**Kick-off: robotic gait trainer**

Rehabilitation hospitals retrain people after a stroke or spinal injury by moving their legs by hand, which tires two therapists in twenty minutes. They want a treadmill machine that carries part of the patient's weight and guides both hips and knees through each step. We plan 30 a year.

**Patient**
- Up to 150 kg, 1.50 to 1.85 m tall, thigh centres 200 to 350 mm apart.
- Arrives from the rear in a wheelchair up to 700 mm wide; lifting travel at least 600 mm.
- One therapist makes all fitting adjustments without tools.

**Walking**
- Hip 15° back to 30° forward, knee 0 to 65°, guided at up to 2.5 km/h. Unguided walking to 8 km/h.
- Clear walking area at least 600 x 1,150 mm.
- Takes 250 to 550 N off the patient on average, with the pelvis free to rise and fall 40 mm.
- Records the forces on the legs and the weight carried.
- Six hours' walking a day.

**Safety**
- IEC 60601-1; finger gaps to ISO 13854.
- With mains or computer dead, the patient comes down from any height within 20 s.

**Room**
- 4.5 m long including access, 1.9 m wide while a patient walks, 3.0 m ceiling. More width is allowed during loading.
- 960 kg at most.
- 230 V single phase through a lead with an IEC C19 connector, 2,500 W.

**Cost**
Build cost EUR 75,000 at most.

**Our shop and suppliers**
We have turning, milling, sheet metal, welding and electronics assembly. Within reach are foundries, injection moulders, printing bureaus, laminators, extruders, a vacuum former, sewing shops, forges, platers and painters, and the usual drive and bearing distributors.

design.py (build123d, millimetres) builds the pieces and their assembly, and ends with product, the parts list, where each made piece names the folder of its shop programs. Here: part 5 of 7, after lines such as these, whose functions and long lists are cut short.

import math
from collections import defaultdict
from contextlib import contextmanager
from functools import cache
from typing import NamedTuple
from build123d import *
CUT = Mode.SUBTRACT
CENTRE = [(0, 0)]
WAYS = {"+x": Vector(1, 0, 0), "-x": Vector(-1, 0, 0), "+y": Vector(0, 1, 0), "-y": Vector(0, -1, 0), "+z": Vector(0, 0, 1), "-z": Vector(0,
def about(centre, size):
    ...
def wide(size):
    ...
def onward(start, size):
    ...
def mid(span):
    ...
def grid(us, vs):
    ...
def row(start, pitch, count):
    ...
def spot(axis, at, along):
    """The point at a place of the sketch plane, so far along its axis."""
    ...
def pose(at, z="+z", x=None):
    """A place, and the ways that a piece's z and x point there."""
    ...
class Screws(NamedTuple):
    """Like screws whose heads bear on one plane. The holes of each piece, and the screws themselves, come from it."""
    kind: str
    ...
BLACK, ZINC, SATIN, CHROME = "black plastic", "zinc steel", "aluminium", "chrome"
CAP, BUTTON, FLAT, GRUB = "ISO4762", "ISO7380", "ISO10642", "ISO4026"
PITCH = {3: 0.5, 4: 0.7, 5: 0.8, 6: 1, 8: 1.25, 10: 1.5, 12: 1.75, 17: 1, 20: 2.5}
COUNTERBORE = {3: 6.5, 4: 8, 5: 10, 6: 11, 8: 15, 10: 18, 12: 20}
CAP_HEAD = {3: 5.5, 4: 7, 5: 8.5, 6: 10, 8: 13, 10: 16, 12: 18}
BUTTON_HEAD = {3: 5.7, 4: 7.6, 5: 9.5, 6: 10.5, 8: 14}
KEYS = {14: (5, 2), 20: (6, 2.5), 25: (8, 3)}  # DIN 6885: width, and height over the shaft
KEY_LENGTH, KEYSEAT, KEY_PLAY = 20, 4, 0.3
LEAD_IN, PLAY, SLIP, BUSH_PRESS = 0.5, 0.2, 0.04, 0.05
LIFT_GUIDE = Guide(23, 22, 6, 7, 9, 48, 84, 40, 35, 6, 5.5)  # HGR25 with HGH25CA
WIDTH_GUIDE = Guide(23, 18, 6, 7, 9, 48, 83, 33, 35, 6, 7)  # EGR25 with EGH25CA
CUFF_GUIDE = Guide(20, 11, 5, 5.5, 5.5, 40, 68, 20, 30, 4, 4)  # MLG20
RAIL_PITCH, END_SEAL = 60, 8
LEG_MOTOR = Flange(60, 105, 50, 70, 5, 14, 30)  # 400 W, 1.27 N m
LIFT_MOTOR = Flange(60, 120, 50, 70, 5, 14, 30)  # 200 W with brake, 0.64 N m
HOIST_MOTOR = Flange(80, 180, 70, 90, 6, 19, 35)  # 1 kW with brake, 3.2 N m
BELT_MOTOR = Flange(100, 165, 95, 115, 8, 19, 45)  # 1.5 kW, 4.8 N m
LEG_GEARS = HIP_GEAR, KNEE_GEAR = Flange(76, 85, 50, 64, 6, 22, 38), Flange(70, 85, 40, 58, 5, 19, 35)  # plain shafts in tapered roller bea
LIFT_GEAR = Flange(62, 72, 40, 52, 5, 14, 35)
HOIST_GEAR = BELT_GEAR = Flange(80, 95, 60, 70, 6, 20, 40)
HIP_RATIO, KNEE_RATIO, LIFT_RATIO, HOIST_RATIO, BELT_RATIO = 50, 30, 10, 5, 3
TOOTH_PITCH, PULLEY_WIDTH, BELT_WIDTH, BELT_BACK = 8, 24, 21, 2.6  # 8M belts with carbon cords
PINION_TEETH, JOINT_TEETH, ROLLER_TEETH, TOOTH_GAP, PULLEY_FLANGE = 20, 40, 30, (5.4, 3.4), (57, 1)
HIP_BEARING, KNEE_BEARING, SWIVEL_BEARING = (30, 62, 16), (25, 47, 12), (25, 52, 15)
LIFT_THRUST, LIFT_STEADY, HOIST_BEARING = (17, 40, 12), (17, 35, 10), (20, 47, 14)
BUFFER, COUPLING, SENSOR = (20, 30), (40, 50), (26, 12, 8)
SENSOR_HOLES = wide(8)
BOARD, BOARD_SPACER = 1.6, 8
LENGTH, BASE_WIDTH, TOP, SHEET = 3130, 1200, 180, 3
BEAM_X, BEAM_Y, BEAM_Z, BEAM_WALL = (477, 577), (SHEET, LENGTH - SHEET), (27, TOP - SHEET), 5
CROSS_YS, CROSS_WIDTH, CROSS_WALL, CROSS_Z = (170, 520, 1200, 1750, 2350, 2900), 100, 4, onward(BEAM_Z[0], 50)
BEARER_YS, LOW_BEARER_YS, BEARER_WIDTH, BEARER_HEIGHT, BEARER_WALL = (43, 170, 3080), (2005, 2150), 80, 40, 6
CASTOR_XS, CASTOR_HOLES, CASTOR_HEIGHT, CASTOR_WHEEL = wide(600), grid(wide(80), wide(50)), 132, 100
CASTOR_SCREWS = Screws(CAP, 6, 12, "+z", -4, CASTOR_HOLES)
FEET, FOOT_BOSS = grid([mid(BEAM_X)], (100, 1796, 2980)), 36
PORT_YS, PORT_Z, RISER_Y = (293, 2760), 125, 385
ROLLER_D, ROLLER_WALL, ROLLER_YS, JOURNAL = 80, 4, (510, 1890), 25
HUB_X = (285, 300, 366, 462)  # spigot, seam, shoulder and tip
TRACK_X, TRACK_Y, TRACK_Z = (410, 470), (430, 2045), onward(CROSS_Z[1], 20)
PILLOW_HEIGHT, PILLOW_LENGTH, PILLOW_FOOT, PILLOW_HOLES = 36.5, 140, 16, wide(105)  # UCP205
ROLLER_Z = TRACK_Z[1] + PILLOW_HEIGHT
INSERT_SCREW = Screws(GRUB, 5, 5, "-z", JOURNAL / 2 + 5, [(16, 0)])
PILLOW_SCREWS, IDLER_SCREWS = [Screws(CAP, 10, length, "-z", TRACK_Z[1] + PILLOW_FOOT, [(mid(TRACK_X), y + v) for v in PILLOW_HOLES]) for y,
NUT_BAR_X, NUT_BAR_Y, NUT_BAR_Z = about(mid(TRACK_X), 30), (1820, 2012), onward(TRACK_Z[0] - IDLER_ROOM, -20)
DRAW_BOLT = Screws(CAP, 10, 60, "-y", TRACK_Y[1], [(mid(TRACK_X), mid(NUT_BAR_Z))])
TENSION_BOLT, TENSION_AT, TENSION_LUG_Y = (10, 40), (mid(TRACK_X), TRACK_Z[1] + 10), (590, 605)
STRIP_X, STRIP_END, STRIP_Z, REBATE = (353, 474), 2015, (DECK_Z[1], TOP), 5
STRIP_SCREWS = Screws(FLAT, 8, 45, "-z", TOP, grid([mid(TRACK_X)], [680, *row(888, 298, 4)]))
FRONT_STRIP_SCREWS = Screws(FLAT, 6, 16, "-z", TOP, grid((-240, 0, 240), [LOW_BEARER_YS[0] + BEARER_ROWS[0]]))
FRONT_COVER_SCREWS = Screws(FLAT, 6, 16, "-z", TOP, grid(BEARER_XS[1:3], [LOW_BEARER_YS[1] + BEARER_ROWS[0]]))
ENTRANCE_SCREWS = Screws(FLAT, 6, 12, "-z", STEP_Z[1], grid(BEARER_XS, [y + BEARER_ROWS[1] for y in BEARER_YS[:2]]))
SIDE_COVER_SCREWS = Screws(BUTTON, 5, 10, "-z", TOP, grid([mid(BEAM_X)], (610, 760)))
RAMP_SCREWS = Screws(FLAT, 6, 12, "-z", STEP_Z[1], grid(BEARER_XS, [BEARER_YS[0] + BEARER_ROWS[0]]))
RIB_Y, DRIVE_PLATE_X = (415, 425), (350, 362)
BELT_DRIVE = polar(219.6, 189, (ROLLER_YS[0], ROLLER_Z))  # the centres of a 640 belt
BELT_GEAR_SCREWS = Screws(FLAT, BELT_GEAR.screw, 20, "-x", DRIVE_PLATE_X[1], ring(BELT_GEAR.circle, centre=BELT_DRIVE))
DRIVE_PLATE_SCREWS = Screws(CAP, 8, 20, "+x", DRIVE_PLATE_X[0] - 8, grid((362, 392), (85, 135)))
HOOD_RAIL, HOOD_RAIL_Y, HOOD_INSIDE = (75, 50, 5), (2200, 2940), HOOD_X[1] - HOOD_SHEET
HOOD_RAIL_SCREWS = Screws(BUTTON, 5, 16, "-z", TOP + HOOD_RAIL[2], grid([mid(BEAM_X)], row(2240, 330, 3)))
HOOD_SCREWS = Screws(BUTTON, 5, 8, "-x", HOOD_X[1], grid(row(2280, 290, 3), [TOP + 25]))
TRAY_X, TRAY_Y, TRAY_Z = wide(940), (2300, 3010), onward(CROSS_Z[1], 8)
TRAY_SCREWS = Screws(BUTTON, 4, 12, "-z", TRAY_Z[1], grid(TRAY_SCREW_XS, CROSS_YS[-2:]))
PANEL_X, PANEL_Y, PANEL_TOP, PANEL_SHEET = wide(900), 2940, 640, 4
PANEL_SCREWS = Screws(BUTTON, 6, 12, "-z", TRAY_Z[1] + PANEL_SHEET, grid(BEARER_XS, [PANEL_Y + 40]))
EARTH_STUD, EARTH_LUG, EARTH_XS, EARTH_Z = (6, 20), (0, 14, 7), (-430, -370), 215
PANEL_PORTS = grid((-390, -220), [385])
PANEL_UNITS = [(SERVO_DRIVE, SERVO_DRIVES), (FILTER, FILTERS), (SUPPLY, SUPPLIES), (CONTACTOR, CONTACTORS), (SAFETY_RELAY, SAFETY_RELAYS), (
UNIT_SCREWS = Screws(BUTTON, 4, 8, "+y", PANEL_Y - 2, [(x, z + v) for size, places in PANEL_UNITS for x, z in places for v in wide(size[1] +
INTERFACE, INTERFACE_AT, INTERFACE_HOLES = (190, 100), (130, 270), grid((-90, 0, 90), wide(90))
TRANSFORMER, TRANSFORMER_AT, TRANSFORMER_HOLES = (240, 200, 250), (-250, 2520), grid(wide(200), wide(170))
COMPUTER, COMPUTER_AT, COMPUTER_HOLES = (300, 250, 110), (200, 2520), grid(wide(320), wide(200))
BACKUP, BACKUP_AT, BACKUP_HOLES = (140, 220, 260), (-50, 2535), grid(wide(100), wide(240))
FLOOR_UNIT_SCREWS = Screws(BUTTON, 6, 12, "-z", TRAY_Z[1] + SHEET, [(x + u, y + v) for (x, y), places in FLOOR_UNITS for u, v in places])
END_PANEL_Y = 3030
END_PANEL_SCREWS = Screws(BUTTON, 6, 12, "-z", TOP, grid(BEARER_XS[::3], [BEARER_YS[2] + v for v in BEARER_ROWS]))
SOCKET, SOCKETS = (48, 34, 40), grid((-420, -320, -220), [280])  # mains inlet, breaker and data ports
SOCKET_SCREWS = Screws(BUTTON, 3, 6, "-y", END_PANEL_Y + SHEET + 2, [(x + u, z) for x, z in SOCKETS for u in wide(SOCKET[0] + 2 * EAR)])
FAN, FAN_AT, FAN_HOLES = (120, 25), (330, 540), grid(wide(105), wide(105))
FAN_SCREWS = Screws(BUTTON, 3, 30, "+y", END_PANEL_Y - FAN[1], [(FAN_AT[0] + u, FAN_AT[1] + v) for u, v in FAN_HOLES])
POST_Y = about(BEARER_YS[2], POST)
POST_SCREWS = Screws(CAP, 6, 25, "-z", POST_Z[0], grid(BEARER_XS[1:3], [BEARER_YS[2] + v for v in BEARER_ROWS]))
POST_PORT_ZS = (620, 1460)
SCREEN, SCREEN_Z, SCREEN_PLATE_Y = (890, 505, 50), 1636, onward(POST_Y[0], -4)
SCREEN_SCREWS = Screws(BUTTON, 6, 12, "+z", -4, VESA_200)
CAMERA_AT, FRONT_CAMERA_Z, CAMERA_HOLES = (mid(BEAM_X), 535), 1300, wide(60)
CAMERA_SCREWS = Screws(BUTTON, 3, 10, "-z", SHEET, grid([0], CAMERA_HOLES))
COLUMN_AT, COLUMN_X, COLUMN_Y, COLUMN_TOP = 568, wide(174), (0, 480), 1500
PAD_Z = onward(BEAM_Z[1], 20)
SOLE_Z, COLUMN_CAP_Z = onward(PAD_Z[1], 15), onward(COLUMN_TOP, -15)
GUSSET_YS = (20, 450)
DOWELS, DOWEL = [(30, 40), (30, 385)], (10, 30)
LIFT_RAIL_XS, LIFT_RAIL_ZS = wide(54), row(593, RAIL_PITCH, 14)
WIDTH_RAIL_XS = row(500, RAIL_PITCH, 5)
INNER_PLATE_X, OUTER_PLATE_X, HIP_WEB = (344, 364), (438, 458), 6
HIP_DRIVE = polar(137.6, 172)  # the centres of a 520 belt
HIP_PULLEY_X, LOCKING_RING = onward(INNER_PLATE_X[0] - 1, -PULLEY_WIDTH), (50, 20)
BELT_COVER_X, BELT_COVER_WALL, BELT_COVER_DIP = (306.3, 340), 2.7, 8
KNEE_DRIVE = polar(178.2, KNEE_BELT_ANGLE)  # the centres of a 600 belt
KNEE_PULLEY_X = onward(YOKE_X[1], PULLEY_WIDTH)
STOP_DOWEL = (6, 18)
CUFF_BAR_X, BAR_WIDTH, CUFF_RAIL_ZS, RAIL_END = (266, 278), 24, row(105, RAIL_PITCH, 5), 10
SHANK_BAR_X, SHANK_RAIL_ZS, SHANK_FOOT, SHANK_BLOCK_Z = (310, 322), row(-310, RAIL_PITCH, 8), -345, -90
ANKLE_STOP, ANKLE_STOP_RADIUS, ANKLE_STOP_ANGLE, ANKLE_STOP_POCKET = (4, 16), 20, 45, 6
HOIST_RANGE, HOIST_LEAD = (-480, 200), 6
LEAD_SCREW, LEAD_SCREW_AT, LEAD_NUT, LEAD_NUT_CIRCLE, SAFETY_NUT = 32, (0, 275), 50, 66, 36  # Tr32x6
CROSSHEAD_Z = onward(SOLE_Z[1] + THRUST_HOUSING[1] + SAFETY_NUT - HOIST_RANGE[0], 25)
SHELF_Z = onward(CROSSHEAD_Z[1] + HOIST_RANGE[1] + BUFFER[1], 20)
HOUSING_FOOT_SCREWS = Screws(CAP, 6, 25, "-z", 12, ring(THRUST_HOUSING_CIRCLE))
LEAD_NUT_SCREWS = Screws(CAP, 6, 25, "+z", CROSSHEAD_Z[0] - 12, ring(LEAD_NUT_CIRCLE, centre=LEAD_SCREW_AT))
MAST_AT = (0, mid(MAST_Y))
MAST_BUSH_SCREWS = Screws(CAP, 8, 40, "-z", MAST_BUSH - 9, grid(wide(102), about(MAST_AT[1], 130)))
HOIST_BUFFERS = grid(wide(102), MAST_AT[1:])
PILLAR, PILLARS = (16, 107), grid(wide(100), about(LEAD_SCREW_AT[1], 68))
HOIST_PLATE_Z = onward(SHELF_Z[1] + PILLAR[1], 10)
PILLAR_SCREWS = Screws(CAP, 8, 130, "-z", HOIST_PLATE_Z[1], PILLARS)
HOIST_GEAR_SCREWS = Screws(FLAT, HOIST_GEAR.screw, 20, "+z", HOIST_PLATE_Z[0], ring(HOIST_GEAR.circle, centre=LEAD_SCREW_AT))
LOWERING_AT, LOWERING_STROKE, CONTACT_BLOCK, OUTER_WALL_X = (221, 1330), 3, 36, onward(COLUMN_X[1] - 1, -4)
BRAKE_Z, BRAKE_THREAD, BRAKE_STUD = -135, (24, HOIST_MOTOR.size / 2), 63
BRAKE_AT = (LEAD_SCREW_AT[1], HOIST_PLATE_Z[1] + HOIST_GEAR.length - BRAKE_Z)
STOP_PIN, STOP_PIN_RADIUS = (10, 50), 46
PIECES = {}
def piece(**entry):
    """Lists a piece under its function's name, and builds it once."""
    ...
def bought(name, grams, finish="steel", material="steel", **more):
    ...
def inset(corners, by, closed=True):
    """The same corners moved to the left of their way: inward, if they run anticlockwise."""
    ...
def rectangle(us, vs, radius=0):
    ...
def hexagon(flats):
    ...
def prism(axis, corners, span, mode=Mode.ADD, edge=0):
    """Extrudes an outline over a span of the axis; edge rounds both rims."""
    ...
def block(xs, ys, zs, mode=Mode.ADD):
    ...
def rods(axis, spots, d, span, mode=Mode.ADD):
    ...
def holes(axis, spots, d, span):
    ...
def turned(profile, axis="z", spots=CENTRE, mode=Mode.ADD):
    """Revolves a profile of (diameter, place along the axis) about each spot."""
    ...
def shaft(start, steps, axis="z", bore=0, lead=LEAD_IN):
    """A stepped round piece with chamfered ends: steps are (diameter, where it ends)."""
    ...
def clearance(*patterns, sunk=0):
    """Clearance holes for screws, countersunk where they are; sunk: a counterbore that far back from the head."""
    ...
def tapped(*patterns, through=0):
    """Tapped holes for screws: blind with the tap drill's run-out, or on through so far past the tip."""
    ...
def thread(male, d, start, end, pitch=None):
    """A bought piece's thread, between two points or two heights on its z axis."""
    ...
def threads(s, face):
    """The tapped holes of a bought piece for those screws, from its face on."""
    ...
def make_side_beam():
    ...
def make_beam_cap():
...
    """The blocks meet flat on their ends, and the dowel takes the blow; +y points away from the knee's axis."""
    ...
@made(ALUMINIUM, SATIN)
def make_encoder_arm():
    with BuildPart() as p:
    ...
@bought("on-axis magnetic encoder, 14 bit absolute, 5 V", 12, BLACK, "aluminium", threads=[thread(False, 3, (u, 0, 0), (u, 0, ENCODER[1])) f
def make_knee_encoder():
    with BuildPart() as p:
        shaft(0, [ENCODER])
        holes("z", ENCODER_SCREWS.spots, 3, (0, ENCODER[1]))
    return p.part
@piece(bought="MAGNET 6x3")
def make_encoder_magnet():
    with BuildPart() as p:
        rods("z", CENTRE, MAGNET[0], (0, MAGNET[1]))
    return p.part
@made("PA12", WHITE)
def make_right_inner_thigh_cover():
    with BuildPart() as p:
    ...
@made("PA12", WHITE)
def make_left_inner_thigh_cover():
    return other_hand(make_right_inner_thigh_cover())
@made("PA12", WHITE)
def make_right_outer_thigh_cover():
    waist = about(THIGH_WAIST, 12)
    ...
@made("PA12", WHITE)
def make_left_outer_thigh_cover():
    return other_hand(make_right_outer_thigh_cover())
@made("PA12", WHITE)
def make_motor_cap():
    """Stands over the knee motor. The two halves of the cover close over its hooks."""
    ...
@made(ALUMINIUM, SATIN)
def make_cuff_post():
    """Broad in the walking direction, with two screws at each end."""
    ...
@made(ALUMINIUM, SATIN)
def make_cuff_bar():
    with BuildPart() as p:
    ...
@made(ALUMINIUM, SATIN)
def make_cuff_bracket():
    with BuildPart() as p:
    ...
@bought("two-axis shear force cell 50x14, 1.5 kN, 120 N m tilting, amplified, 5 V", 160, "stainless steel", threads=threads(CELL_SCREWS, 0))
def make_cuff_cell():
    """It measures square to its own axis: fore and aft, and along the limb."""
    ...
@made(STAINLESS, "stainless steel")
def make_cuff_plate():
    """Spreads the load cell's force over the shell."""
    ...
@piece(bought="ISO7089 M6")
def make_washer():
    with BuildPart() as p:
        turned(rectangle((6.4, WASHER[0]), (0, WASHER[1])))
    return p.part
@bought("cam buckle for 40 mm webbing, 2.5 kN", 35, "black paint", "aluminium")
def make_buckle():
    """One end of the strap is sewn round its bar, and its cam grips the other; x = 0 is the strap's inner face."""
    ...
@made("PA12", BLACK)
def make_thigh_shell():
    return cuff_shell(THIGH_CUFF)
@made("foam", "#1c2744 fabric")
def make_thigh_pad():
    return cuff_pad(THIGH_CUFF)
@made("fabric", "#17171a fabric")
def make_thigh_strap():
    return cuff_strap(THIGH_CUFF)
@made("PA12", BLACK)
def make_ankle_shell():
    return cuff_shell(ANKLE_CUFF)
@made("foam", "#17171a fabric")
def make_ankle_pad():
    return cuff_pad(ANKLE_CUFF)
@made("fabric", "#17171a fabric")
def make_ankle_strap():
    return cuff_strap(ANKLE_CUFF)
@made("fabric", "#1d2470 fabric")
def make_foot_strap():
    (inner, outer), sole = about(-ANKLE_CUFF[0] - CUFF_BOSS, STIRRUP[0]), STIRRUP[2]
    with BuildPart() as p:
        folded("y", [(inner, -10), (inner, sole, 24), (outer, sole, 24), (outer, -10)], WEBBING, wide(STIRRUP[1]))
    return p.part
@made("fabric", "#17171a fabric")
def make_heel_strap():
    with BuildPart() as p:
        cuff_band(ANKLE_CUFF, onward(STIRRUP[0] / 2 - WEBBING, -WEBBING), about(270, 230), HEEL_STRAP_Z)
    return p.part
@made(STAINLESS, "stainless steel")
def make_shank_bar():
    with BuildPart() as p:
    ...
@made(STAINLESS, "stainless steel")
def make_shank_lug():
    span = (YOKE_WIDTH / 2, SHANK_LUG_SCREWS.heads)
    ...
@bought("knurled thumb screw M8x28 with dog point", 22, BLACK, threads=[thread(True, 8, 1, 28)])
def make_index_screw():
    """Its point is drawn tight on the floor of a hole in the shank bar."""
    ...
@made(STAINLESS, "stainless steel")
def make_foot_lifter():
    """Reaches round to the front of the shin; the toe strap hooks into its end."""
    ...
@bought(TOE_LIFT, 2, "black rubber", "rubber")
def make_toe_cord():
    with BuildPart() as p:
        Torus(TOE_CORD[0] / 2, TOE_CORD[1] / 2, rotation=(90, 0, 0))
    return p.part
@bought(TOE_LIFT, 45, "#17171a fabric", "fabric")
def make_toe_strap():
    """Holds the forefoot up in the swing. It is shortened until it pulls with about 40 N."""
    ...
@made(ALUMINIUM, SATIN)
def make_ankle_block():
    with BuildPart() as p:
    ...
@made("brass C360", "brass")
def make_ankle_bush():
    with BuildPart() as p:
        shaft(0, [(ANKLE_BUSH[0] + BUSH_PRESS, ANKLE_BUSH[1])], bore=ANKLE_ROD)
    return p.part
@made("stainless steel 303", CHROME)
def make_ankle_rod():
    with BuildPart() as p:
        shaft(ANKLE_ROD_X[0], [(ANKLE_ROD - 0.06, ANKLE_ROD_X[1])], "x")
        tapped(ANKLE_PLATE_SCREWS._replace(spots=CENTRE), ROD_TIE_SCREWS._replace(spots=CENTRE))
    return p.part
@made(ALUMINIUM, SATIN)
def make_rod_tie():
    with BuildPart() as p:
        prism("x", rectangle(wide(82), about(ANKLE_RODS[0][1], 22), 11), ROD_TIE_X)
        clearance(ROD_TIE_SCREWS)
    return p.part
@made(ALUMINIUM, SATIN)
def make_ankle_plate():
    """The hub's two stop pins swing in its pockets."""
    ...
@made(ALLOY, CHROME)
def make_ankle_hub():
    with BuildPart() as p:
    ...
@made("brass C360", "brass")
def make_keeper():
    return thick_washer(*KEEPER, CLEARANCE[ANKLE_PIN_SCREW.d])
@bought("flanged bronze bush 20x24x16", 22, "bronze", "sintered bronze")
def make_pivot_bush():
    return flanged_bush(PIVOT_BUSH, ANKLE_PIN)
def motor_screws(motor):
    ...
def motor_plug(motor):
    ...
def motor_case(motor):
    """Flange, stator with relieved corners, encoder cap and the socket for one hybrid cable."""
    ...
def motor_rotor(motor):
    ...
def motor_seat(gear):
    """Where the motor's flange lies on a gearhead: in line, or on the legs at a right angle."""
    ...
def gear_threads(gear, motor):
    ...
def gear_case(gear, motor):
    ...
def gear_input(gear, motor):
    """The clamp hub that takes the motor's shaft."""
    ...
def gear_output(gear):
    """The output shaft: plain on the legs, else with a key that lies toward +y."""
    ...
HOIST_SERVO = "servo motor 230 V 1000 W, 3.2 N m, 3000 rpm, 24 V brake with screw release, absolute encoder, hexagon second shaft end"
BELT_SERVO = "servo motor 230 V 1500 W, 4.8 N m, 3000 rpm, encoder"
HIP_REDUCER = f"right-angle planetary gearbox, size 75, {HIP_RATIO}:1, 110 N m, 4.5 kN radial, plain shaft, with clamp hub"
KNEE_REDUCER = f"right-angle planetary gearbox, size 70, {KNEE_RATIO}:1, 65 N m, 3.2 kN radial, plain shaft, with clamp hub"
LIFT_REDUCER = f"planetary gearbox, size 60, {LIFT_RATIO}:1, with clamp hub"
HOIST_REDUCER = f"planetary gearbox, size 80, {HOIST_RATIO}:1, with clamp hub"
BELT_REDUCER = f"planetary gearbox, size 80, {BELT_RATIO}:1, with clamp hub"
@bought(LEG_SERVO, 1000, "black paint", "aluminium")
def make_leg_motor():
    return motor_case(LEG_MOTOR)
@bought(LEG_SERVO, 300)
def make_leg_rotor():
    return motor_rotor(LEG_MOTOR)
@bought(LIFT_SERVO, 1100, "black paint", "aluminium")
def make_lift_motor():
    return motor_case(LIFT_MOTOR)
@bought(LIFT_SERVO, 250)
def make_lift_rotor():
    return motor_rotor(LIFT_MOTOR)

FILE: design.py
@bought(HOIST_SERVO, 3200, "black paint", "aluminium", threads=[thread(False, 8, *[(0, -r, BRAKE_Z) for r in BRAKE_THREAD[::-1]])])
def make_hoist_motor():
    with BuildPart() as p:
        add(motor_case(HOIST_MOTOR))
        holes("z", CENTRE, 12.2, (-HOIST_MOTOR.length, 0))
        holes("y", [(0, BRAKE_Z)], 8, [-r for r in BRAKE_THREAD[::-1]])
    return p.part


@bought(HOIST_SERVO, 800)
def make_hoist_rotor():
    with BuildPart() as p:
        add(motor_rotor(HOIST_MOTOR))
        rods("z", CENTRE, 12, (-HOIST_MOTOR.length - 2, 0))
        prism("z", hexagon(10), onward(-HOIST_MOTOR.length, -16))
    return p.part


@bought(BELT_SERVO, 4300, "black paint", "aluminium")
def make_belt_motor():
    return motor_case(BELT_MOTOR)


@bought(BELT_SERVO, 1300)
def make_belt_rotor():
    return motor_rotor(BELT_MOTOR)


@bought(HIP_REDUCER, 2900, SATIN, threads=gear_threads(HIP_GEAR, LEG_MOTOR))
def make_hip_gearhead():
    return gear_case(HIP_GEAR, LEG_MOTOR)


@bought(HIP_REDUCER, 120)
def make_hip_gear_input():
    return gear_input(HIP_GEAR, LEG_MOTOR)


@bought(HIP_REDUCER, 220)
def make_hip_gear_output():
    return gear_output(HIP_GEAR)


@bought(KNEE_REDUCER, 2300, SATIN, threads=gear_threads(KNEE_GEAR, LEG_MOTOR))
def make_knee_gearhead():
    return gear_case(KNEE_GEAR, LEG_MOTOR)


@bought(KNEE_REDUCER, 120)
def make_knee_gear_input():
    return gear_input(KNEE_GEAR, LEG_MOTOR)


@bought(KNEE_REDUCER, 160)
def make_knee_gear_output():
    return gear_output(KNEE_GEAR)


@bought(LIFT_REDUCER, 750, SATIN, threads=gear_threads(LIFT_GEAR, LIFT_MOTOR))
def make_lift_gearhead():
    return gear_case(LIFT_GEAR, LIFT_MOTOR)


@bought(LIFT_REDUCER, 75)
def make_lift_gear_input():
    return gear_input(LIFT_GEAR, LIFT_MOTOR)


@bought(LIFT_REDUCER, 90)
def make_lift_gear_output():
    return gear_output(LIFT_GEAR)


@bought(HOIST_REDUCER, 1800, SATIN, threads=gear_threads(HOIST_GEAR, HOIST_MOTOR))
def make_hoist_gearhead():
    return gear_case(HOIST_GEAR, HOIST_MOTOR)


@bought(HOIST_REDUCER, 120)
def make_hoist_gear_input():
    return gear_input(HOIST_GEAR, HOIST_MOTOR)


@bought(HOIST_REDUCER, 180)
def make_hoist_gear_output():
    return gear_output(HOIST_GEAR)


@bought(BELT_REDUCER, 2000, SATIN, threads=gear_threads(BELT_GEAR, BELT_MOTOR))
def make_belt_gearhead():
    return gear_case(BELT_GEAR, BELT_MOTOR)


@bought(BELT_REDUCER, 120)
def make_belt_gear_input():
    return gear_input(BELT_GEAR, BELT_MOTOR)


@bought(BELT_REDUCER, 180)
def make_belt_gear_output():
    return gear_output(BELT_GEAR)


# ---------------------------------------------------------------- Pulleys, belts and couplings

def pulley_screw(bore):
    return Screws(GRUB, 5, 8, "-z", bore / 2 + KEYS[bore][1] + 8, CENTRE)


def pulley_blank(teeth, bore):
    """A pinion has two flanges, which keep the belt on."""
    toothed(teeth, wide(PULLEY_WIDTH))
    for x in wide(PULLEY_WIDTH - PULLEY_FLANGE[1]) if teeth == PINION_TEETH else ():
        rods("x", CENTRE, PULLEY_FLANGE[0], about(x, PULLEY_FLANGE[1]))
    holes("x", CENTRE, bore, wide(PULLEY_WIDTH))


def stock_pulley(teeth, bore):
    with BuildPart() as p:
        pulley_blank(teeth, bore)
        keyway(bore, wide(PULLEY_WIDTH))
        holes("z", CENTRE, pulley_screw(bore).d, (0, tip_radius(teeth)))
    return p.part


def keyless_pinion(bore):
    """Its slit taper bush grips a plain shaft all round, so that the reversing torque finds no play."""
    with BuildPart() as p:
        pulley_blank(PINION_TEETH, bore)
        block(wide(PULLEY_WIDTH), wide(1.5), (0, bore / 2 + 5), CUT)
    return p.part


def pulley(teeth, bore, grams):
    return bought(f"timing pulley 8M, {teeth} teeth, bore {bore} with keyway", grams, "blackened steel", threads=[thread(False, 5, bore / 2 + KEYS[bore][1], tip_radius(teeth))])


def timing_belt(pinion, wheel, teeth, x):
    with BuildPart() as p:
        band_round([(*wheel, tip_radius(teeth)), (*pinion, tip_radius(PINION_TEETH))], BELT_BACK, about(x, BELT_WIDTH))
    return p.part


def belt(length):
    return bought(f"timing belt 8M, {length} long, {BELT_WIDTH} wide, carbon cords", length // 10, "black rubber", "rubber")


@bought(f"timing pulley 8M, {PINION_TEETH} teeth, keyless taper clamp bush for {HIP_GEAR.shaft}, 170 N m", 230, "blackened steel")
def make_hip_pinion():
    return keyless_pinion(HIP_GEAR.shaft)


@bought(f"timing pulley 8M, {PINION_TEETH} teeth, keyless taper clamp bush for {KNEE_GEAR.shaft}, 120 N m", 250, "blackened steel")
def make_leg_pinion():
    return keyless_pinion(KNEE_GEAR.shaft)


@pulley(PINION_TEETH, BELT_GEAR.shaft, 250)
def make_belt_pinion():
    return stock_pulley(PINION_TEETH, BELT_GEAR.shaft)


@pulley(ROLLER_TEETH, JOURNAL, 660)
def make_roller_pulley():
    return stock_pulley(ROLLER_TEETH, JOURNAL)


@belt(520)
def make_hip_belt():
    return timing_belt(HIP_DRIVE, (0, 0), JOINT_TEETH, mid(HIP_PULLEY_X))


@belt(600)
def make_knee_belt():
    return timing_belt(KNEE_DRIVE, (0, 0), JOINT_TEETH, mid(KNEE_PULLEY_X))


@belt(640)
def make_drive_belt():
    return timing_belt(BELT_DRIVE, (ROLLER_YS[0], ROLLER_Z), ROLLER_TEETH, HUB_X[2] + PULLEY_WIDTH / 2)


@bought("parallel key DIN 6885 A 8x7x20", 8)
def make_key():
    width, height = KEYS[JOURNAL]
    with BuildPart() as p:
        prism("z", rectangle(wide(KEY_LENGTH), wide(width), width / 2), (JOURNAL / 2 - KEYSEAT, JOURNAL / 2 + height))
    return p.part


def coupling(bore):
    """Two slit clamp hubs and a spider; the gearhead's hub, toward -z, has a keyway."""
    (outside, length), (width, height) = COUPLING, KEYS[bore]
    with BuildPart() as p:
        shaft(-length / 2, [(outside, -3), (outside - 4, 3), (outside, length / 2)], bore=bore)
        block(wide(width), (0, bore / 2 + height + KEY_PLAY), (-length / 2, 0), CUT)
        for end in wide(length):
            block(wide(1.5), (-outside, 0), about(end, 36), CUT)
    return p.part


@bought("jaw coupling 40x50 with clamp hubs, bores 14", 150, SATIN, "aluminium")
def make_lift_coupling():
    return coupling(LIFT_GEAR.shaft)


@bought("jaw coupling 40x50 with clamp hubs, bores 20", 135, SATIN, "aluminium")
def make_hoist_coupling():
    return coupling(HOIST_GEAR.shaft)


# ---------------------------------------------------------------- Ball bearings: they stand on z = 0

def bearing_ring(size, outer):
    bore, outside, width = size
    race = bore + 0.32 * (outside - bore)
    with BuildPart() as p:
        turned(rectangle((race + 0.1, outside) if outer else (bore, race), (0, width)))
        for face in (0, width) if outer else ():
            turned(rectangle((race, outside - 0.25 * (outside - bore)), about(face, 0.6)), mode=CUT)  # the seals lie back
    return p.part


@bought("angular contact bearing 7206-2RS", 140)
def make_hip_bearing():
    return bearing_ring(HIP_BEARING, outer=True)


@bought("angular contact bearing 7206-2RS", 60)
def make_hip_bearing_ring():
    return bearing_ring(HIP_BEARING, outer=False)


@piece(bought="BEARING 6005")
def make_knee_bearing():
    return bearing_ring(KNEE_BEARING, outer=True)


@piece(bought="BEARING 6005")
def make_knee_bearing_ring():
    return bearing_ring(KNEE_BEARING, outer=False)


@piece(bought="BEARING 6205")
def make_swivel_bearing():
    return bearing_ring(SWIVEL_BEARING, outer=True)


@piece(bought="BEARING 6205")
def make_swivel_bearing_ring():
    return bearing_ring(SWIVEL_BEARING, outer=False)


@bought("angular contact bearing 7203-2RS", 45)
def make_thrust_bearing():
    return bearing_ring(LIFT_THRUST, outer=True)


@bought("angular contact bearing 7203-2RS", 20)
def make_thrust_bearing_ring():
    return bearing_ring(LIFT_THRUST, outer=False)


@piece(bought="BEARING 6003")
def make_steady_bearing():
    return bearing_ring(LIFT_STEADY, outer=True)


@piece(bought="BEARING 6003")
def make_steady_bearing_ring():
    return bearing_ring(LIFT_STEADY, outer=False)


@bought("angular contact bearing 7204-2RS", 75)
def make_hoist_bearing():
    return bearing_ring(HOIST_BEARING, outer=True)


@bought("angular contact bearing 7204-2RS", 35)
def make_hoist_bearing_ring():
    return bearing_ring(HOIST_BEARING, outer=False)


# ---------------------------------------------------------------- Profile rails: along x, with z = 0 under the rail

def rail_section(guide):
    half, top = guide.rail_width / 2, guide.rail_height
    side = [(half, 0), (half, top - 6), (half - 1.5, top - 4), (half, top - 2), (half, top)]
    return side + [(-y, z) for y, z in side[::-1]]


def rail(guide, count, ends, stops=()):
    """x = 0 is its first hole. The holes of stop screws have no counterbore, so that their heads stand out."""
    xs = row(0, RAIL_PITCH, count)
    with BuildPart() as p:
        prism("x", rail_section(guide), (-ends[0], xs[-1] + ends[1]))
        holes("z", grid(xs, [0]), guide.rail_hole, (0, guide.rail_height))
        holes("z", [(x, 0) for k, x in enumerate(xs) if k not in stops], COUNTERBORE[guide.rail_screw], onward(guide.rail_height, -guide.sunk))
    return p.part


def block_screws(guide):
    return Screws(CAP, guide.screw, guide.screw + 1, "-z", guide.height, grid(*[wide(guide.hole_pitch)] * 2))


def guide_block(guide, length, drop=0):
    with BuildPart() as p:
        prism("x", rectangle(wide(guide.width - 2 * drop), (guide.skirt, guide.height - drop), 1), wide(length))
        prism("x", inset(rail_section(guide), -0.05), wide(length), CUT)
        if not drop:
            tapped(block_screws(guide))
    return p.part


def block_threads(guide):
    return threads(block_screws(guide), guide.height)


LIFT_RAIL, WIDTH_RAIL = "linear guide HGR25x820 with two HGH25CA blocks", "linear guide EGR25x270 with EGH25CA block"
CUFF_RAIL = "miniature linear guide MLG20, black chrome rail"


@bought(LIFT_RAIL, 2630)
def make_lift_rail():
    return rail(LIFT_GUIDE, len(LIFT_RAIL_ZS), (20, 20))


@bought(LIFT_RAIL, 510, threads=block_threads(LIFT_GUIDE))
def make_lift_block():
    return guide_block(LIFT_GUIDE, LIFT_GUIDE.length)


@bought(WIDTH_RAIL, 720)
def make_width_rail():
    return rail(WIDTH_GUIDE, len(WIDTH_RAIL_XS), (15, 15))


@bought(WIDTH_RAIL, 410, threads=block_threads(WIDTH_GUIDE))
def make_width_block():
    return guide_block(WIDTH_GUIDE, WIDTH_GUIDE.length)


@bought(CUFF_RAIL, 400, "blackened steel")
def make_cuff_rail():
    return rail(CUFF_GUIDE, len(CUFF_RAIL_ZS), (RAIL_END, RAIL_END), stops=(0, 4))


@bought(CUFF_RAIL, 720, "blackened steel")
def make_shank_rail():
    return rail(CUFF_GUIDE, len(SHANK_RAIL_ZS), (SHANK_RAIL_ZS[0] - SHANK_FOOT, RAIL_END), stops=(3, 7))


@bought(CUFF_RAIL, 125, "stainless steel", threads=block_threads(CUFF_GUIDE))
def make_cuff_block():
    return guide_block(CUFF_GUIDE, CUFF_GUIDE.length - 2 * END_SEAL)


@bought(CUFF_RAIL, 4, "#1f5fc0 plastic", "acetal (POM)")
def make_block_end():
    return guide_block(CUFF_GUIDE, END_SEAL, drop=0.5)


# ---------------------------------------------------------------- Small standard parts

@bought("rubber buffer 20x30, M6 stud", 18, "black rubber", "rubber", threads=[thread(True, 6, 0, -12)])
def make_buffer():
    with BuildPart() as p:
        shaft(-12, [(6, 0), BUFFER])
    return p.part


@bought("inductive proximity sensor 24 V PNP, flat, 4 mm range", 12, "#e07818 plastic", "PBT-GF30")
def make_proximity_sensor():
    with BuildPart() as p:
        prism("z", rectangle(onward(-8, SENSOR[0]), wide(SENSOR[1]), 1), (0, SENSOR[2]))
        clearance(Screws(CAP, 3, 10, "-z", 5, grid(SENSOR_HOLES, [0])), sunk=3)
    return p.part


def hex_spacer(d, length, stud):
    with BuildPart() as p:
        prism("z", hexagon(d + 2.5), (0, length))
        rods("z", CENTRE, d, (-stud, 0))
        holes("z", CENTRE, d, onward(length, -2 * d))
    return p.part


COVER_SPACER = INNER_PLATE_X[0] - BELT_COVER_X[0] - BELT_COVER_WALL


@bought("hexagon spacer M3x8, male and female", 2, "brass", "brass", threads=[thread(True, 3, 0, -5), thread(False, 3, BOARD_SPACER, BOARD_SPACER - 6)])
def make_board_spacer():
    return hex_spacer(3, BOARD_SPACER, 5)


@bought("hexagon spacer M4x35, male and female", 9, "brass", "brass", threads=[thread(True, 4, 0, -8), thread(False, 4, COVER_SPACER, COVER_SPACER - 8)])
def make_cover_spacer():
    return hex_spacer(4, COVER_SPACER, 8)


@piece(bought="ISO2338 10x30")
def make_dowel():
    with BuildPart() as p:
        shaft(0, [DOWEL])
    return p.part


@piece(bought="ISO2338 10x50")
def make_stop_pin():
    with BuildPart() as p:
        shaft(0, [STOP_PIN])
    return p.part


@piece(bought="ISO2338 6x18")
def make_stop_dowel():
    with BuildPart() as p:
        shaft(0, [STOP_DOWEL])
    return p.part


@piece(bought="ISO2338 4x16")
def make_ankle_stop():
    with BuildPart() as p:
        shaft(0, [ANKLE_STOP])
    return p.part


@piece(bought="INSERT M3x6")
def make_insert():
    with BuildPart() as p:
        turned(rectangle((3, 4), (-6, 0)))
    return p.part


def head_size(kind, d):
    """Diameter and height of a screw's head."""
    return {CAP: (CAP_HEAD[d], d), BUTTON: (BUTTON_HEAD.get(d), 0.55 * d), FLAT: (2.24 * d, 0), GRUB: (d, 0)}[kind]

@cache
def standard_screw(kind, d, length):
    """The piece function of a socket screw of that standard and size."""
    def make_screw():
        (head, height), tip = head_size(kind, d), min(0.12 * d, 0.6)
        top = {CAP: [(d, 0), (head, 0), (head, 0.9 * height), (0.9 * head, height)],
               BUTTON: [(d, 0), (head, 0), (head, 0.15 * height), (0.8 * head, 0.6 * height), (0.45 * head, height)],
               FLAT: [(d, (d - head) / 2), (head, 0)],
               GRUB: [(d, 0)]}[kind]
        with BuildPart() as p:
            turned([(0, -length), (d - 2 * tip, -length), (d, tip - length), *top, (0, height)])
            prism("z", hexagon(d * {CAP: 0.8, GRUB: 0.5}.get(kind, 0.62)), onward(height, -d * (0.4 if kind == BUTTON else 0.5)), CUT)
        return p.part

    make = cache(make_screw)
    make.title = {CAP: "Cap", BUTTON: "Button", FLAT: "Countersunk", GRUB: "Set"}[kind] + f" screw M{d}x{length}"
    PIECES[make.title] = {"bought": f"{kind} M{d}x{length}"} | ({"finish": "blackened steel"} if kind == FLAT else {})
    return make


# ---------------------------------------------------------------- Fitting: each copy gets its place, its body and its step of the order

# Every screw but those of the covers and the hand settings is set with medium-strength threadlocker.

copies, solids, corners, bodies = defaultdict(list), {}, {}, defaultdict(list, frame=[])
order, joins, joints, stops, couples, loops, drives, springs, bends, cables, tools = ([] for _ in range(11))
benches = [order]
HOME = Location()


@cache
def mirror_plane(make):
    """A point and the normal of the plane about which a piece is symmetric, so that it serves on both sides."""
    middle, centres = make().bounding_box().center(), [face.center(CenterOf.MASS) for face in make().faces()]

    def unmatched(normal):
        images = (centre - normal * 2 * (centre - middle).dot(normal) for centre in centres)
        return sum(min((image - centre).length for centre in centres) > 0.05 for image in images)

    return middle, min((WAYS["+x"], WAYS["+y"], WAYS["+z"]), key=unmatched)


@cache
def box_corners(make):
    box = make().bounding_box()
    return [Vector(x, y, z) for x in (box.min.X, box.max.X) for y in (box.min.Y, box.max.Y) for z in (box.min.Z, box.max.Z)]


def length_along(names, way):
    reaches = [[corner.dot(way) for corner in corners[name]] for name in names]
    return max(max(reach) - min(reach) for reach in reaches)


class Fitter(NamedTuple):
    """Fits pieces to one body. Places and ways are given in its frame as for the right side; side -1 mirrors them."""
    body: str = "frame"
    frame: Location = HOME
    side: int = 1
    prefix: str = ""

    def at(self, place):
        return self._replace(frame=self.frame * place)

    def on(self, body, place=HOME):
        return self._replace(body=self.prefix + body).at(place)

    def hand(self, right, left):
        return right if self.side > 0 else left

    def point(self, *at):
        x, y, z = (self.frame * Pos(*at)).position
        return Vector(self.side * x, y, z)

    def way(self, way):
        return self.point(WAYS[way]) - self.point(0, 0, 0)

    def via(self, *points):
        return [(self.body, self.point(*at)) for at in points]

    def copy(self, make, place=HOME):
        location = self.frame * place
        if self.side < 0:
            middle, normal = (Vector(), WAYS["+x"]) if make.title.startswith("Left") else mirror_plane(make)
            origin, x, z = (self.at(place).point(p - normal * 2 * (p - middle).dot(normal)) for p in (Vector(), WAYS["+x"], WAYS["+z"]))
            location = Location(Plane(origin, x - origin, z - origin))
        copies[make.title].append(location * make())
        name = f"{make.title}-{len(copies[make.title])}"
        solids[name], corners[name] = copies[make.title][-1], [(location * Pos(corner)).position for corner in box_corners(make)]
        bodies[self.body].append(name)
        return name

    def step(self, names, way=None, **words):
        """A step of the order; way is where the copies come from, by their own length unless a travel is given."""
        if way:
            words = {"from": self.way(way), "travel": round(length_along(names, self.way(way))) + 10} | words
        benches[-1].append({"put": list(names), **words})
        return list(names)

    def put(self, make, way=None, *places, **words):
        return self.step([self.copy(make, place) for place in places or [HOME]], way, **words)

    def screw(self, *patterns, then=()):
        """Drives the screws in; then is their further way out of a closed room, as (way, distance)."""
        names = []
        for s in patterns:
            back = {"+": "-", "-": "+"}[s.way[0]] + s.axis
            places = [pose(spot(s.axis, at, s.heads), back) for at in s.spots]
            path = [self.way(way) * distance for way, distance in ((back, s.length + 2), *then)]
            names += self.put(standard_screw(*s[:3]), None, *places, path=path)
        return names

    @contextmanager
    def aside(self, name, way=None, **words):
        """What is fitted inside is built on a bench, and then put in as one."""
        benches.append([])
        yield
        steps = benches.pop()
        benches[-1].append({"group": self.prefix + name, "steps": steps})
        corners["@" + self.prefix + name] = [corner for step in steps for copy in step.get("put", []) for corner in corners[copy]]
        self.step(["@" + self.prefix + name], way, **words)

    def joint(self, kind, moving, at, way, **words):
        """A joint on this body, named after the body that it moves."""
        axis = moving.way(way) * (1 if kind == "slide" else self.side)
        joints.append({"name": moving.body, "type": kind, "on": self.body, "moves": moving.body, "at": moving.point(*at), "axis": axis, **words})


def join(kind, these, those):
    """Joins each of these copies to each of those that it touches."""
    for a, b in grid(these, those):
        if a != b and [b, a, kind] not in joins and solids[a].distance_to(solids[b]) < PLAY:
            joins.append([a, b, kind])


def stop(moving, at, first, second):
    stops.append({"joint": moving.body, "at": at, "between": [first, second]})


def fit_bearing(fixed, turning, outer, inner, place, way, housing):
    """Presses a bearing into its housing, and gives its inner ring."""
    rings = fixed.step([fixed.copy(outer, place), turning._replace(frame=fixed.frame).copy(inner, place)], way)
    join("press", rings[:1], housing)
    return rings[1:]


def fit_gearmotor(carrier, name, place, way, gear, motor, ratio, makers, turn=0):
    """Screws a servo to its gearhead and puts both in. Gives the output's fitter and copy, the motor's two copies, and its socket."""
    make_case, make_input, make_output, make_motor, make_rotor = makers
    case = carrier.at(place)
    stator, output = case.at(motor_seat(gear) * Rot(0, 0, turn)), case.on(name + " drive")
    rotor = stator.on(name + " rotor")
    with carrier.aside(name + " gearmotor", way):
        _, hub, out = case.step([case.copy(make_case), rotor.copy(make_input), output.copy(make_output)])
        servo = stator.step([stator.copy(make_motor), rotor.copy(make_rotor)], "-z")
        stator.screw(motor_screws(motor))
    join("clamp", [hub], servo[1:])
    carrier.joint("hinge", output, (0, 0, 0), "+z")
    carrier.joint("hinge", rotor, (0, 0, 0), "+z")
    couples.append({"follows": rotor.body, "drive": output.body, "ratio": ratio, "between": [hub, out], "unit": True})
    return output, out, servo, stator.at(Pos(motor_plug(motor)))


def fit_pinion(output, out, make, gear, at):
    """Clamps or keys a pulley to a gearhead's shaft, so far from its flange."""
    hub = output.at(pose((0, 0, at), "+y", "+z"))
    names = hub.put(make, "+x")
    if gear in LEG_GEARS:
        join("clamp", names, [out])
    else:
        hub.screw(pulley_screw(gear.shaft))
    return names


def fit_belt(fitter, make):
    return fitter.put(make, in_place="wound")[0]


def fit_board(fitter, make, mounting):
    """A board on spacers; the fitter's z = 0 is the wall behind it. Gives a fitter on the board's top."""
    fitter.put(make_board_spacer, "+z", *[Pos(*at) for at in mounting], travel=10)
    fitter.put(make, "+z", Pos(0, 0, BOARD_SPACER), travel=20)
    fitter.screw(Screws(CAP, 3, 6, "-z", BOARD_SPACER + BOARD, mounting))
    return fitter.at(Pos(0, 0, BOARD_SPACER + BOARD))


def fit_earth_stud(fitter, name, at, way, wall):
    """It is stud-welded before the wall is coated, and masked."""
    stud = marks[name + " earth"] = fitter.at(pose(at, way))
    join("weld", stud.put(make_earth_stud, "+z"), wall)


def fit_grommet(fitter, make, at, way, wall):
    """Its neck is squeezed into the hole."""
    join("press", fitter.put(make, way, pose(at, way)), wall)


def fit_camera(fitter):
    fitter.put(make_camera, "+z")
    fitter.screw(CAMERA_SCREWS)


def driven(moving, servo, rated, peak, speed, brake=False):
    drives.append({"joint": moving.body, "by": servo, "rated": rated, "peak": peak, "speed": speed, "brake": brake})


FRAME = Fitter()
SIDES = RIGHT, LEFT = Fitter(prefix="right "), Fitter(side=-1, prefix="left ")
marks = {}  # the frames and sockets that the cables run to


def fit_base():
    def both(make, way, *places):
        return [name for side in SIDES for name in side.put(make, way, *places)]

    with FRAME.aside("base"):
        # MIG fillet welds, in a jig
        crossing = FRAME.put(make_cross_member, None, *[Pos(0, y) for y in CROSS_YS])
        tracks = both(make_track_rail, "+z")
        lugs = both(make_tension_lug, "+z") + both(make_draw_lug, "-z")
        beams = both(make_side_beam, "+x")
        bearers = FRAME.put(make_rib, "+z") + FRAME.put(make_bearer, "+z", *[Pos(0, y, BEAM_Z[1]) for y in BEARER_YS], *[Pos(0, y, STRIP_Z[0]) for y in LOW_BEARER_YS])
        plates = both(make_beam_cap, "-y") + both(make_beam_cap, "+y", Pos(0, BEAM_Y[1])) + both(make_foot_boss, "-z", *[Pos(*at, BEAM_Z[0]) for at in FEET])
        pads = both(make_column_pad, "+z", Pos(COLUMN_AT, 0))
        gussets = both(make_gusset, "+x", *[Pos(0, y) for y in GUSSET_YS])
        join("weld", crossing + bearers + plates + pads + gussets + both(make_side_ledge, "+z"), beams)
        join("weld", FRAME.put(make_front_ledge, "+z") + FRAME.put(make_drive_lug, "+z"), bearers)
        join("weld", tracks, crossing + lugs)
        join("weld", gussets, pads)
        fit_earth_stud(FRAME, "base", (400, LOW_BEARER_YS[1] + BEARER_WIDTH / 2, STRIP_Z[0] - BEARER_HEIGHT / 2), "+y", bearers)
        join("press", both(make_dowel, "+z", *[Pos(COLUMN_AT + x, y, PAD_Z[0] + 2) for x, y in DOWELS]), pads)
        join("press", both(make_beam_grommet, "-x", *[pose((BEAM_X[0], y, PORT_Z), "-x") for y in PORT_YS]), beams)
        for x, y in grid(CASTOR_XS, BEARER_YS[::2]):
            castor = FRAME.at(Pos(x, y, BEAM_Z[1] - BEARER_HEIGHT))
            castor.step([castor.copy(make_castor_fork), castor.copy(make_castor_wheel, Pos(0, 0, CASTOR_WHEEL / 2 - CASTOR_HEIGHT))], "-z")
            castor.screw(CASTOR_SCREWS)
        both(make_levelling_foot, "-z", *[Pos(*at) for at in FEET])


def fit_treadmill():
    with FRAME.aside("belt drive", "+z"):
        FRAME.put(make_drive_plate)
        output, out, servo, marks["belt motor"] = fit_gearmotor(FRAME, "belt", pose((DRIVE_PLATE_X[0], *BELT_DRIVE), "+x", "-z"), "-x", BELT_GEAR, BELT_MOTOR, BELT_RATIO,
                                                              (make_belt_gearhead, make_belt_gear_input, make_belt_gear_output, make_belt_motor, make_belt_rotor))
        FRAME.screw(BELT_GEAR_SCREWS)
        pinion = fit_pinion(output, out, make_belt_pinion, BELT_GEAR, HUB_X[2] + PULLEY_WIDTH / 2 - DRIVE_PLATE_X[0])
    FRAME.screw(DRIVE_PLATE_SCREWS)
    for side in SIDES:
        with side.aside("tensioner", "+y"):
            side.put(make_tension_bolt, None, pose(spot("y", TENSION_AT, ROLLER_YS[0] + PILLOW_LENGTH / 2 + TENSION_BOLT[1]), "+y"))
            side.put(make_tension_nut, "-y", pose(spot("y", TENSION_AT, TENSION_LUG_Y[1]), "+y"), travel=40)
        side.put(make_absorber, "+z", *[Pos(*at, TRACK_Z[1]) for at in STRIP_SCREWS.spots])
        side.put(make_nut_bar, "-x")
        side.put(make_draw_bolt, "+y", pose(spot("y", *DRAW_BOLT.spots, DRAW_BOLT.heads), "+y"))
        side.put(make_slide_sleeve, "+z", *[Pos(*at, NUT_BAR_Z[1]) for at in IDLER_SCREWS.spots])
    tubes = []
    with FRAME.aside("walking belt", "+z"):
        # Rollers and deck go into the endless belt from the side, in a cradle that then lowers them together.
        tread = FRAME.put(make_walking_belt)
        for name, y, make_hub in zip(("belt", "front roller"), ROLLER_YS, (make_drive_hub, make_roller_hub)):
            fixed = FRAME.at(Pos(0, y, ROLLER_Z))
            roller = fixed.on(name)
            with FRAME.aside(name + " weldment", "+x"):
                tubes += roller.put(make_roller_tube)
                join("weld", roller.put(make_hub, "+x") + roller.put(make_roller_hub, "-x", Rot(0, 0, 180)), tubes)
            if make_hub is make_drive_hub:
                hub = roller.at(Pos(HUB_X[2] + PULLEY_WIDTH / 2, 0))
                hub.put(make_key, "+z", Pos(2, 0))
                wheel = hub.put(make_roller_pulley, "+x", travel=110)
                hub.screw(pulley_screw(JOURNAL))
            for place in (Rot(0, 0, turn) * Pos(mid(TRACK_X), 0) for turn in (0, 180)):
                fixed.at(place).step([fixed.copy(make_pillow_block, place), roller.copy(make_pillow_insert, place)], "+x")
                roller.at(place).screw(INSERT_SCREW)
            FRAME.joint("hinge", roller, (0, 0, 0), "+x")
        with FRAME.aside("deck", "+x"):
            join("glue", FRAME.put(make_deck), FRAME.put(make_slider_sheet, "+z"))
    couples.append({"follows": "front roller", "drive": "belt", "between": tubes[::-1], "belt": tread[0]})
    # The drive belt goes over its pillow block before that is screwed down.
    couples.append({"follows": output.body, "drive": "belt", "between": pinion + wheel, "belt": fit_belt(FRAME, make_drive_belt)})
    for side in SIDES:
        side.screw(PILLOW_SCREWS, IDLER_SCREWS)
    driven(FRAME.on("belt"), servo, 20, 55, 4000)
    for side in SIDES:
        side.put(side.hand(make_right_side_strip, make_left_side_strip), "+z")
        side.put(side.hand(make_right_side_cover, make_left_side_cover), "+z")
        side.put(make_hood_rail, "+z")
        side.screw(STRIP_SCREWS, SIDE_COVER_SCREWS, HOOD_RAIL_SCREWS)
        fit_camera(side.at(Pos(*CAMERA_AT, TOP)))
    for make, screws in ((make_front_strip, FRONT_STRIP_SCREWS), (make_front_cover, FRONT_COVER_SCREWS), (make_entrance_plate, ENTRANCE_SCREWS)):
        FRAME.put(make, "+z")
        FRAME.screw(screws)
    with FRAME.aside("ramp", "+z"):
        ramp = FRAME.put(make_ramp)
        for side in SIDES:
            join("weld", side.put(make_ramp_rib, "-z") + side.put(make_ramp_kerb, "+x"), ramp)  # TIG stitches
    FRAME.screw(RAMP_SCREWS)


def fit_electrics():
    FRAME.put(make_tray, "+z")
    with FRAME.aside("drive panel", "+z"):
        panel = FRAME.put(make_drive_panel)
        for name, x in zip(("mains", "panel"), EARTH_XS):
            fit_earth_stud(FRAME, name, (x, PANEL_Y + PANEL_SHEET, EARTH_Z), "+y", panel)
        for at in PANEL_PORTS:
            fit_grommet(FRAME, make_panel_grommet, spot("y", at, PANEL_Y), "-y", panel)
    FRAME.screw(TRAY_SCREWS, PANEL_SCREWS)
    for make, (_, places) in zip((make_servo_drive, make_mains_filter, make_power_supply, make_contactor, make_safety_relay, make_braking_resistor, make_earth_block), PANEL_UNITS):
        FRAME.put(make, "-y", *[pose((x, PANEL_Y, z), "-y") for x, z in places], travel=100)
    FRAME.screw(UNIT_SCREWS, then=[("-y", 200)])
    marks["interface"] = fit_board(FRAME.at(pose(spot("y", INTERFACE_AT, PANEL_Y), "-y")), make_interface_board, INTERFACE_HOLES)
    FRAME.put(make_transformer, "+z", Pos(*TRANSFORMER_AT, TRAY_Z[1]))
    FRAME.put(make_computer, "+z", Pos(*COMPUTER_AT, TRAY_Z[1]))
    FRAME.put(make_backup_supply, "+z", Pos(*BACKUP_AT, TRAY_Z[1]))
    FRAME.screw(FLOOR_UNIT_SCREWS)
    with FRAME.aside("end panel", "+y"):
        panel = FRAME.put(make_end_panel)
        fit_earth_stud(FRAME, "end panel", (EARTH_XS[1] + 100, END_PANEL_Y, EARTH_Z), "-y", panel)
        fit_grommet(FRAME, make_panel_grommet, (0, END_PANEL_Y, POST_PORT_ZS[0]), "-y", panel)
        for make, at in zip((make_mains_inlet, make_breaker, make_data_ports), SOCKETS):
            FRAME.put(make, "+y", pose(spot("y", at, END_PANEL_Y + SHEET), "+y"))
        FRAME.put(make_fan, "-y", pose(spot("y", FAN_AT, END_PANEL_Y), "-y"))
        FRAME.screw(SOCKET_SCREWS, FAN_SCREWS)
    with FRAME.aside("screen post", "+z"):
        post = FRAME.put(make_screen_post)
        join("weld", FRAME.put(make_post_foot, "-z") + FRAME.put(make_post_cap, "+z") + FRAME.put(make_screen_plate, "-y"), post)
        join("press", FRAME.put(make_panel_grommet, "-y", *[pose((0, POST_Y[0], z), "-y") for z in POST_PORT_ZS]), post)
    FRAME.screw(END_PANEL_SCREWS, POST_SCREWS)
    with FRAME.aside("hood", "+z"):
        hood = FRAME.put(make_hood)
        cheeks = [name for side in SIDES for name in side.put(make_hood_side, "+x")]
        join("weld", cheeks, hood)  # TIG, ground flush
        fit_earth_stud(FRAME, "hood", (HOOD_INSIDE, 2600, 420), "-x", cheeks)
    for side in SIDES:
        side.screw(HOOD_SCREWS)
    fit_camera(FRAME.at(pose((0, POST_Y[0], FRONT_CAMERA_Z), "-y", "-x")))
    screen = FRAME.at(pose((0, SCREEN_PLATE_Y[0], SCREEN_Z), "-y"))
    screen.step([screen.copy(make_patient_screen), screen.copy(make_patient_screen_face)], "+z")
    screen.screw(SCREEN_SCREWS)


def fit_hoist_drive(column):
    """Bushes, lead screw, crosshead and motor, all through the column's open front."""
    hoist, screw = column.on("hoist")._replace(body="hoist"), column._replace(body="hoist drive")
    front = [("+z", 30), ("+y", 500)]
    for name, place in (("lower bush", Pos(0, 0, SHELF_Z[1])), ("upper bush", Pos(0, 0, COLUMN_CAP_Z[0]) * Rot(0, 180, 0))):
        with column.aside(name, "+y"):
            column.put(make_mast_bush, None, place)
            column.at(place).put(make_bush_sleeve, "+z", *[Pos(*at) for at in MAST_BUSH_SCREWS.spots])
        column.at(place).screw(MAST_BUSH_SCREWS, then=front)
    buffers = column.put(make_buffer, "-z", *[pose((*at, SHELF_Z[0]), "-z") for at in HOIST_BUFFERS], travel=20)
    fit_lowering_button(column)
    foot, head = (column.at(Pos(*LEAD_SCREW_AT, z)) for z in (SOLE_Z[1], SHELF_Z[1]))
    seated = Pos(0, 0, HOIST_BEARING_ZS[0] - SOLE_Z[1])
    with column.aside("lead screw", "+y"):
        housing = foot.put(make_thrust_housing)
        rings = fit_bearing(foot, screw, make_hoist_bearing, make_hoist_bearing_ring, seated, "+z", housing)
        spindle, nut = column.step([screw.copy(make_lead_screw, Pos(*LEAD_SCREW_AT)), hoist.copy(make_lead_nut, Pos(*LEAD_SCREW_AT, CROSSHEAD_Z[0]))], "+z")
        crosshead = hoist.put(make_crosshead, "+z")
        hoist.screw(LEAD_NUT_SCREWS, then=[("-z", 40)])
        fit_grommet(hoist, make_panel_grommet, (*MAST_AT, CROSSHEAD_Z[0]), "-z", crosshead)
    foot.screw(HOUSING_FOOT_SCREWS, then=front)
    with column.aside("upper bearing", "+z", travel=120):
        rings += fit_bearing(head, screw, make_hoist_bearing, make_hoist_bearing_ring, seated, "+z", head.put(make_thrust_housing))
    head.screw(HOUSING_FOOT_SCREWS, then=front)
    join("press", rings, [spindle])
    coupler = screw.put(make_hoist_coupling, "+z", pose((*LEAD_SCREW_AT, HOIST_COUPLING_Z), "-z", "-y"), travel=60)
    column.put(make_pillar, "+z", *[Pos(*at, SHELF_Z[1]) for at in PILLARS], travel=60)
    with column.aside("hoist motor", path=[column.way("+z") * 35, column.way("+y") * 400]):
        column.put(make_hoist_motor_plate)
        _, out, servo, marks["hoist motor"] = fit_gearmotor(column._replace(prefix=""), "hoist", pose((*LEAD_SCREW_AT, HOIST_PLATE_Z[1]), "-z", "-y"), "+z", HOIST_GEAR, HOIST_MOTOR, HOIST_RATIO,
                                                            (make_hoist_gearhead, make_hoist_gear_input, make_hoist_gear_output, make_hoist_motor, make_hoist_rotor))
        column.screw(HOIST_GEAR_SCREWS)
    column.screw(PILLAR_SCREWS)
    join("clamp", coupler, [spindle, out])
    column.joint("slide", hoist, (*MAST_AT, SHELF_Z[1]), "+z", range=HOIST_RANGE)
    couples.append({"follows": screw.body, "drive": hoist.body, "ratio": 360 / HOIST_LEAD, "between": [spindle, nut], "unit": True})
    stop(hoist, HOIST_RANGE[0], nut, housing[0])
    stop(hoist, HOIST_RANGE[1], crosshead[0], buffers[0])
    driven(hoist, servo, 6000, 8000, 50, brake=True)
    release = column.at(pose((BRAKE_THREAD[0] + 4 + BRAKE_STUD, *BRAKE_AT), "+x"))._replace(body="brake release")
    release.put(make_brake_knob, "+z")
    column.joint("screw", release, (0, 0, 0), "-z", pitch=PITCH[8], range=(0, 2 * 360))


def fit_lowering_button(column):
    outside, inside = (pose((x, *LOWERING_AT), way) for x, way in zip(OUTER_WALL_X[::-1], ("+x", "-x")))
    button = column._replace(body="lowering button")
    switch = column.step([column.copy(make_lowering_switch, outside), button.copy(make_lowering_button, outside)], "+x")
    column.put(make_lowering_contacts, "-x", inside, travel=20)
    column.joint("slide", button, (OUTER_WALL_X[1], *LOWERING_AT), "-x", range=(0, LOWERING_STROKE), holds_by=switch)
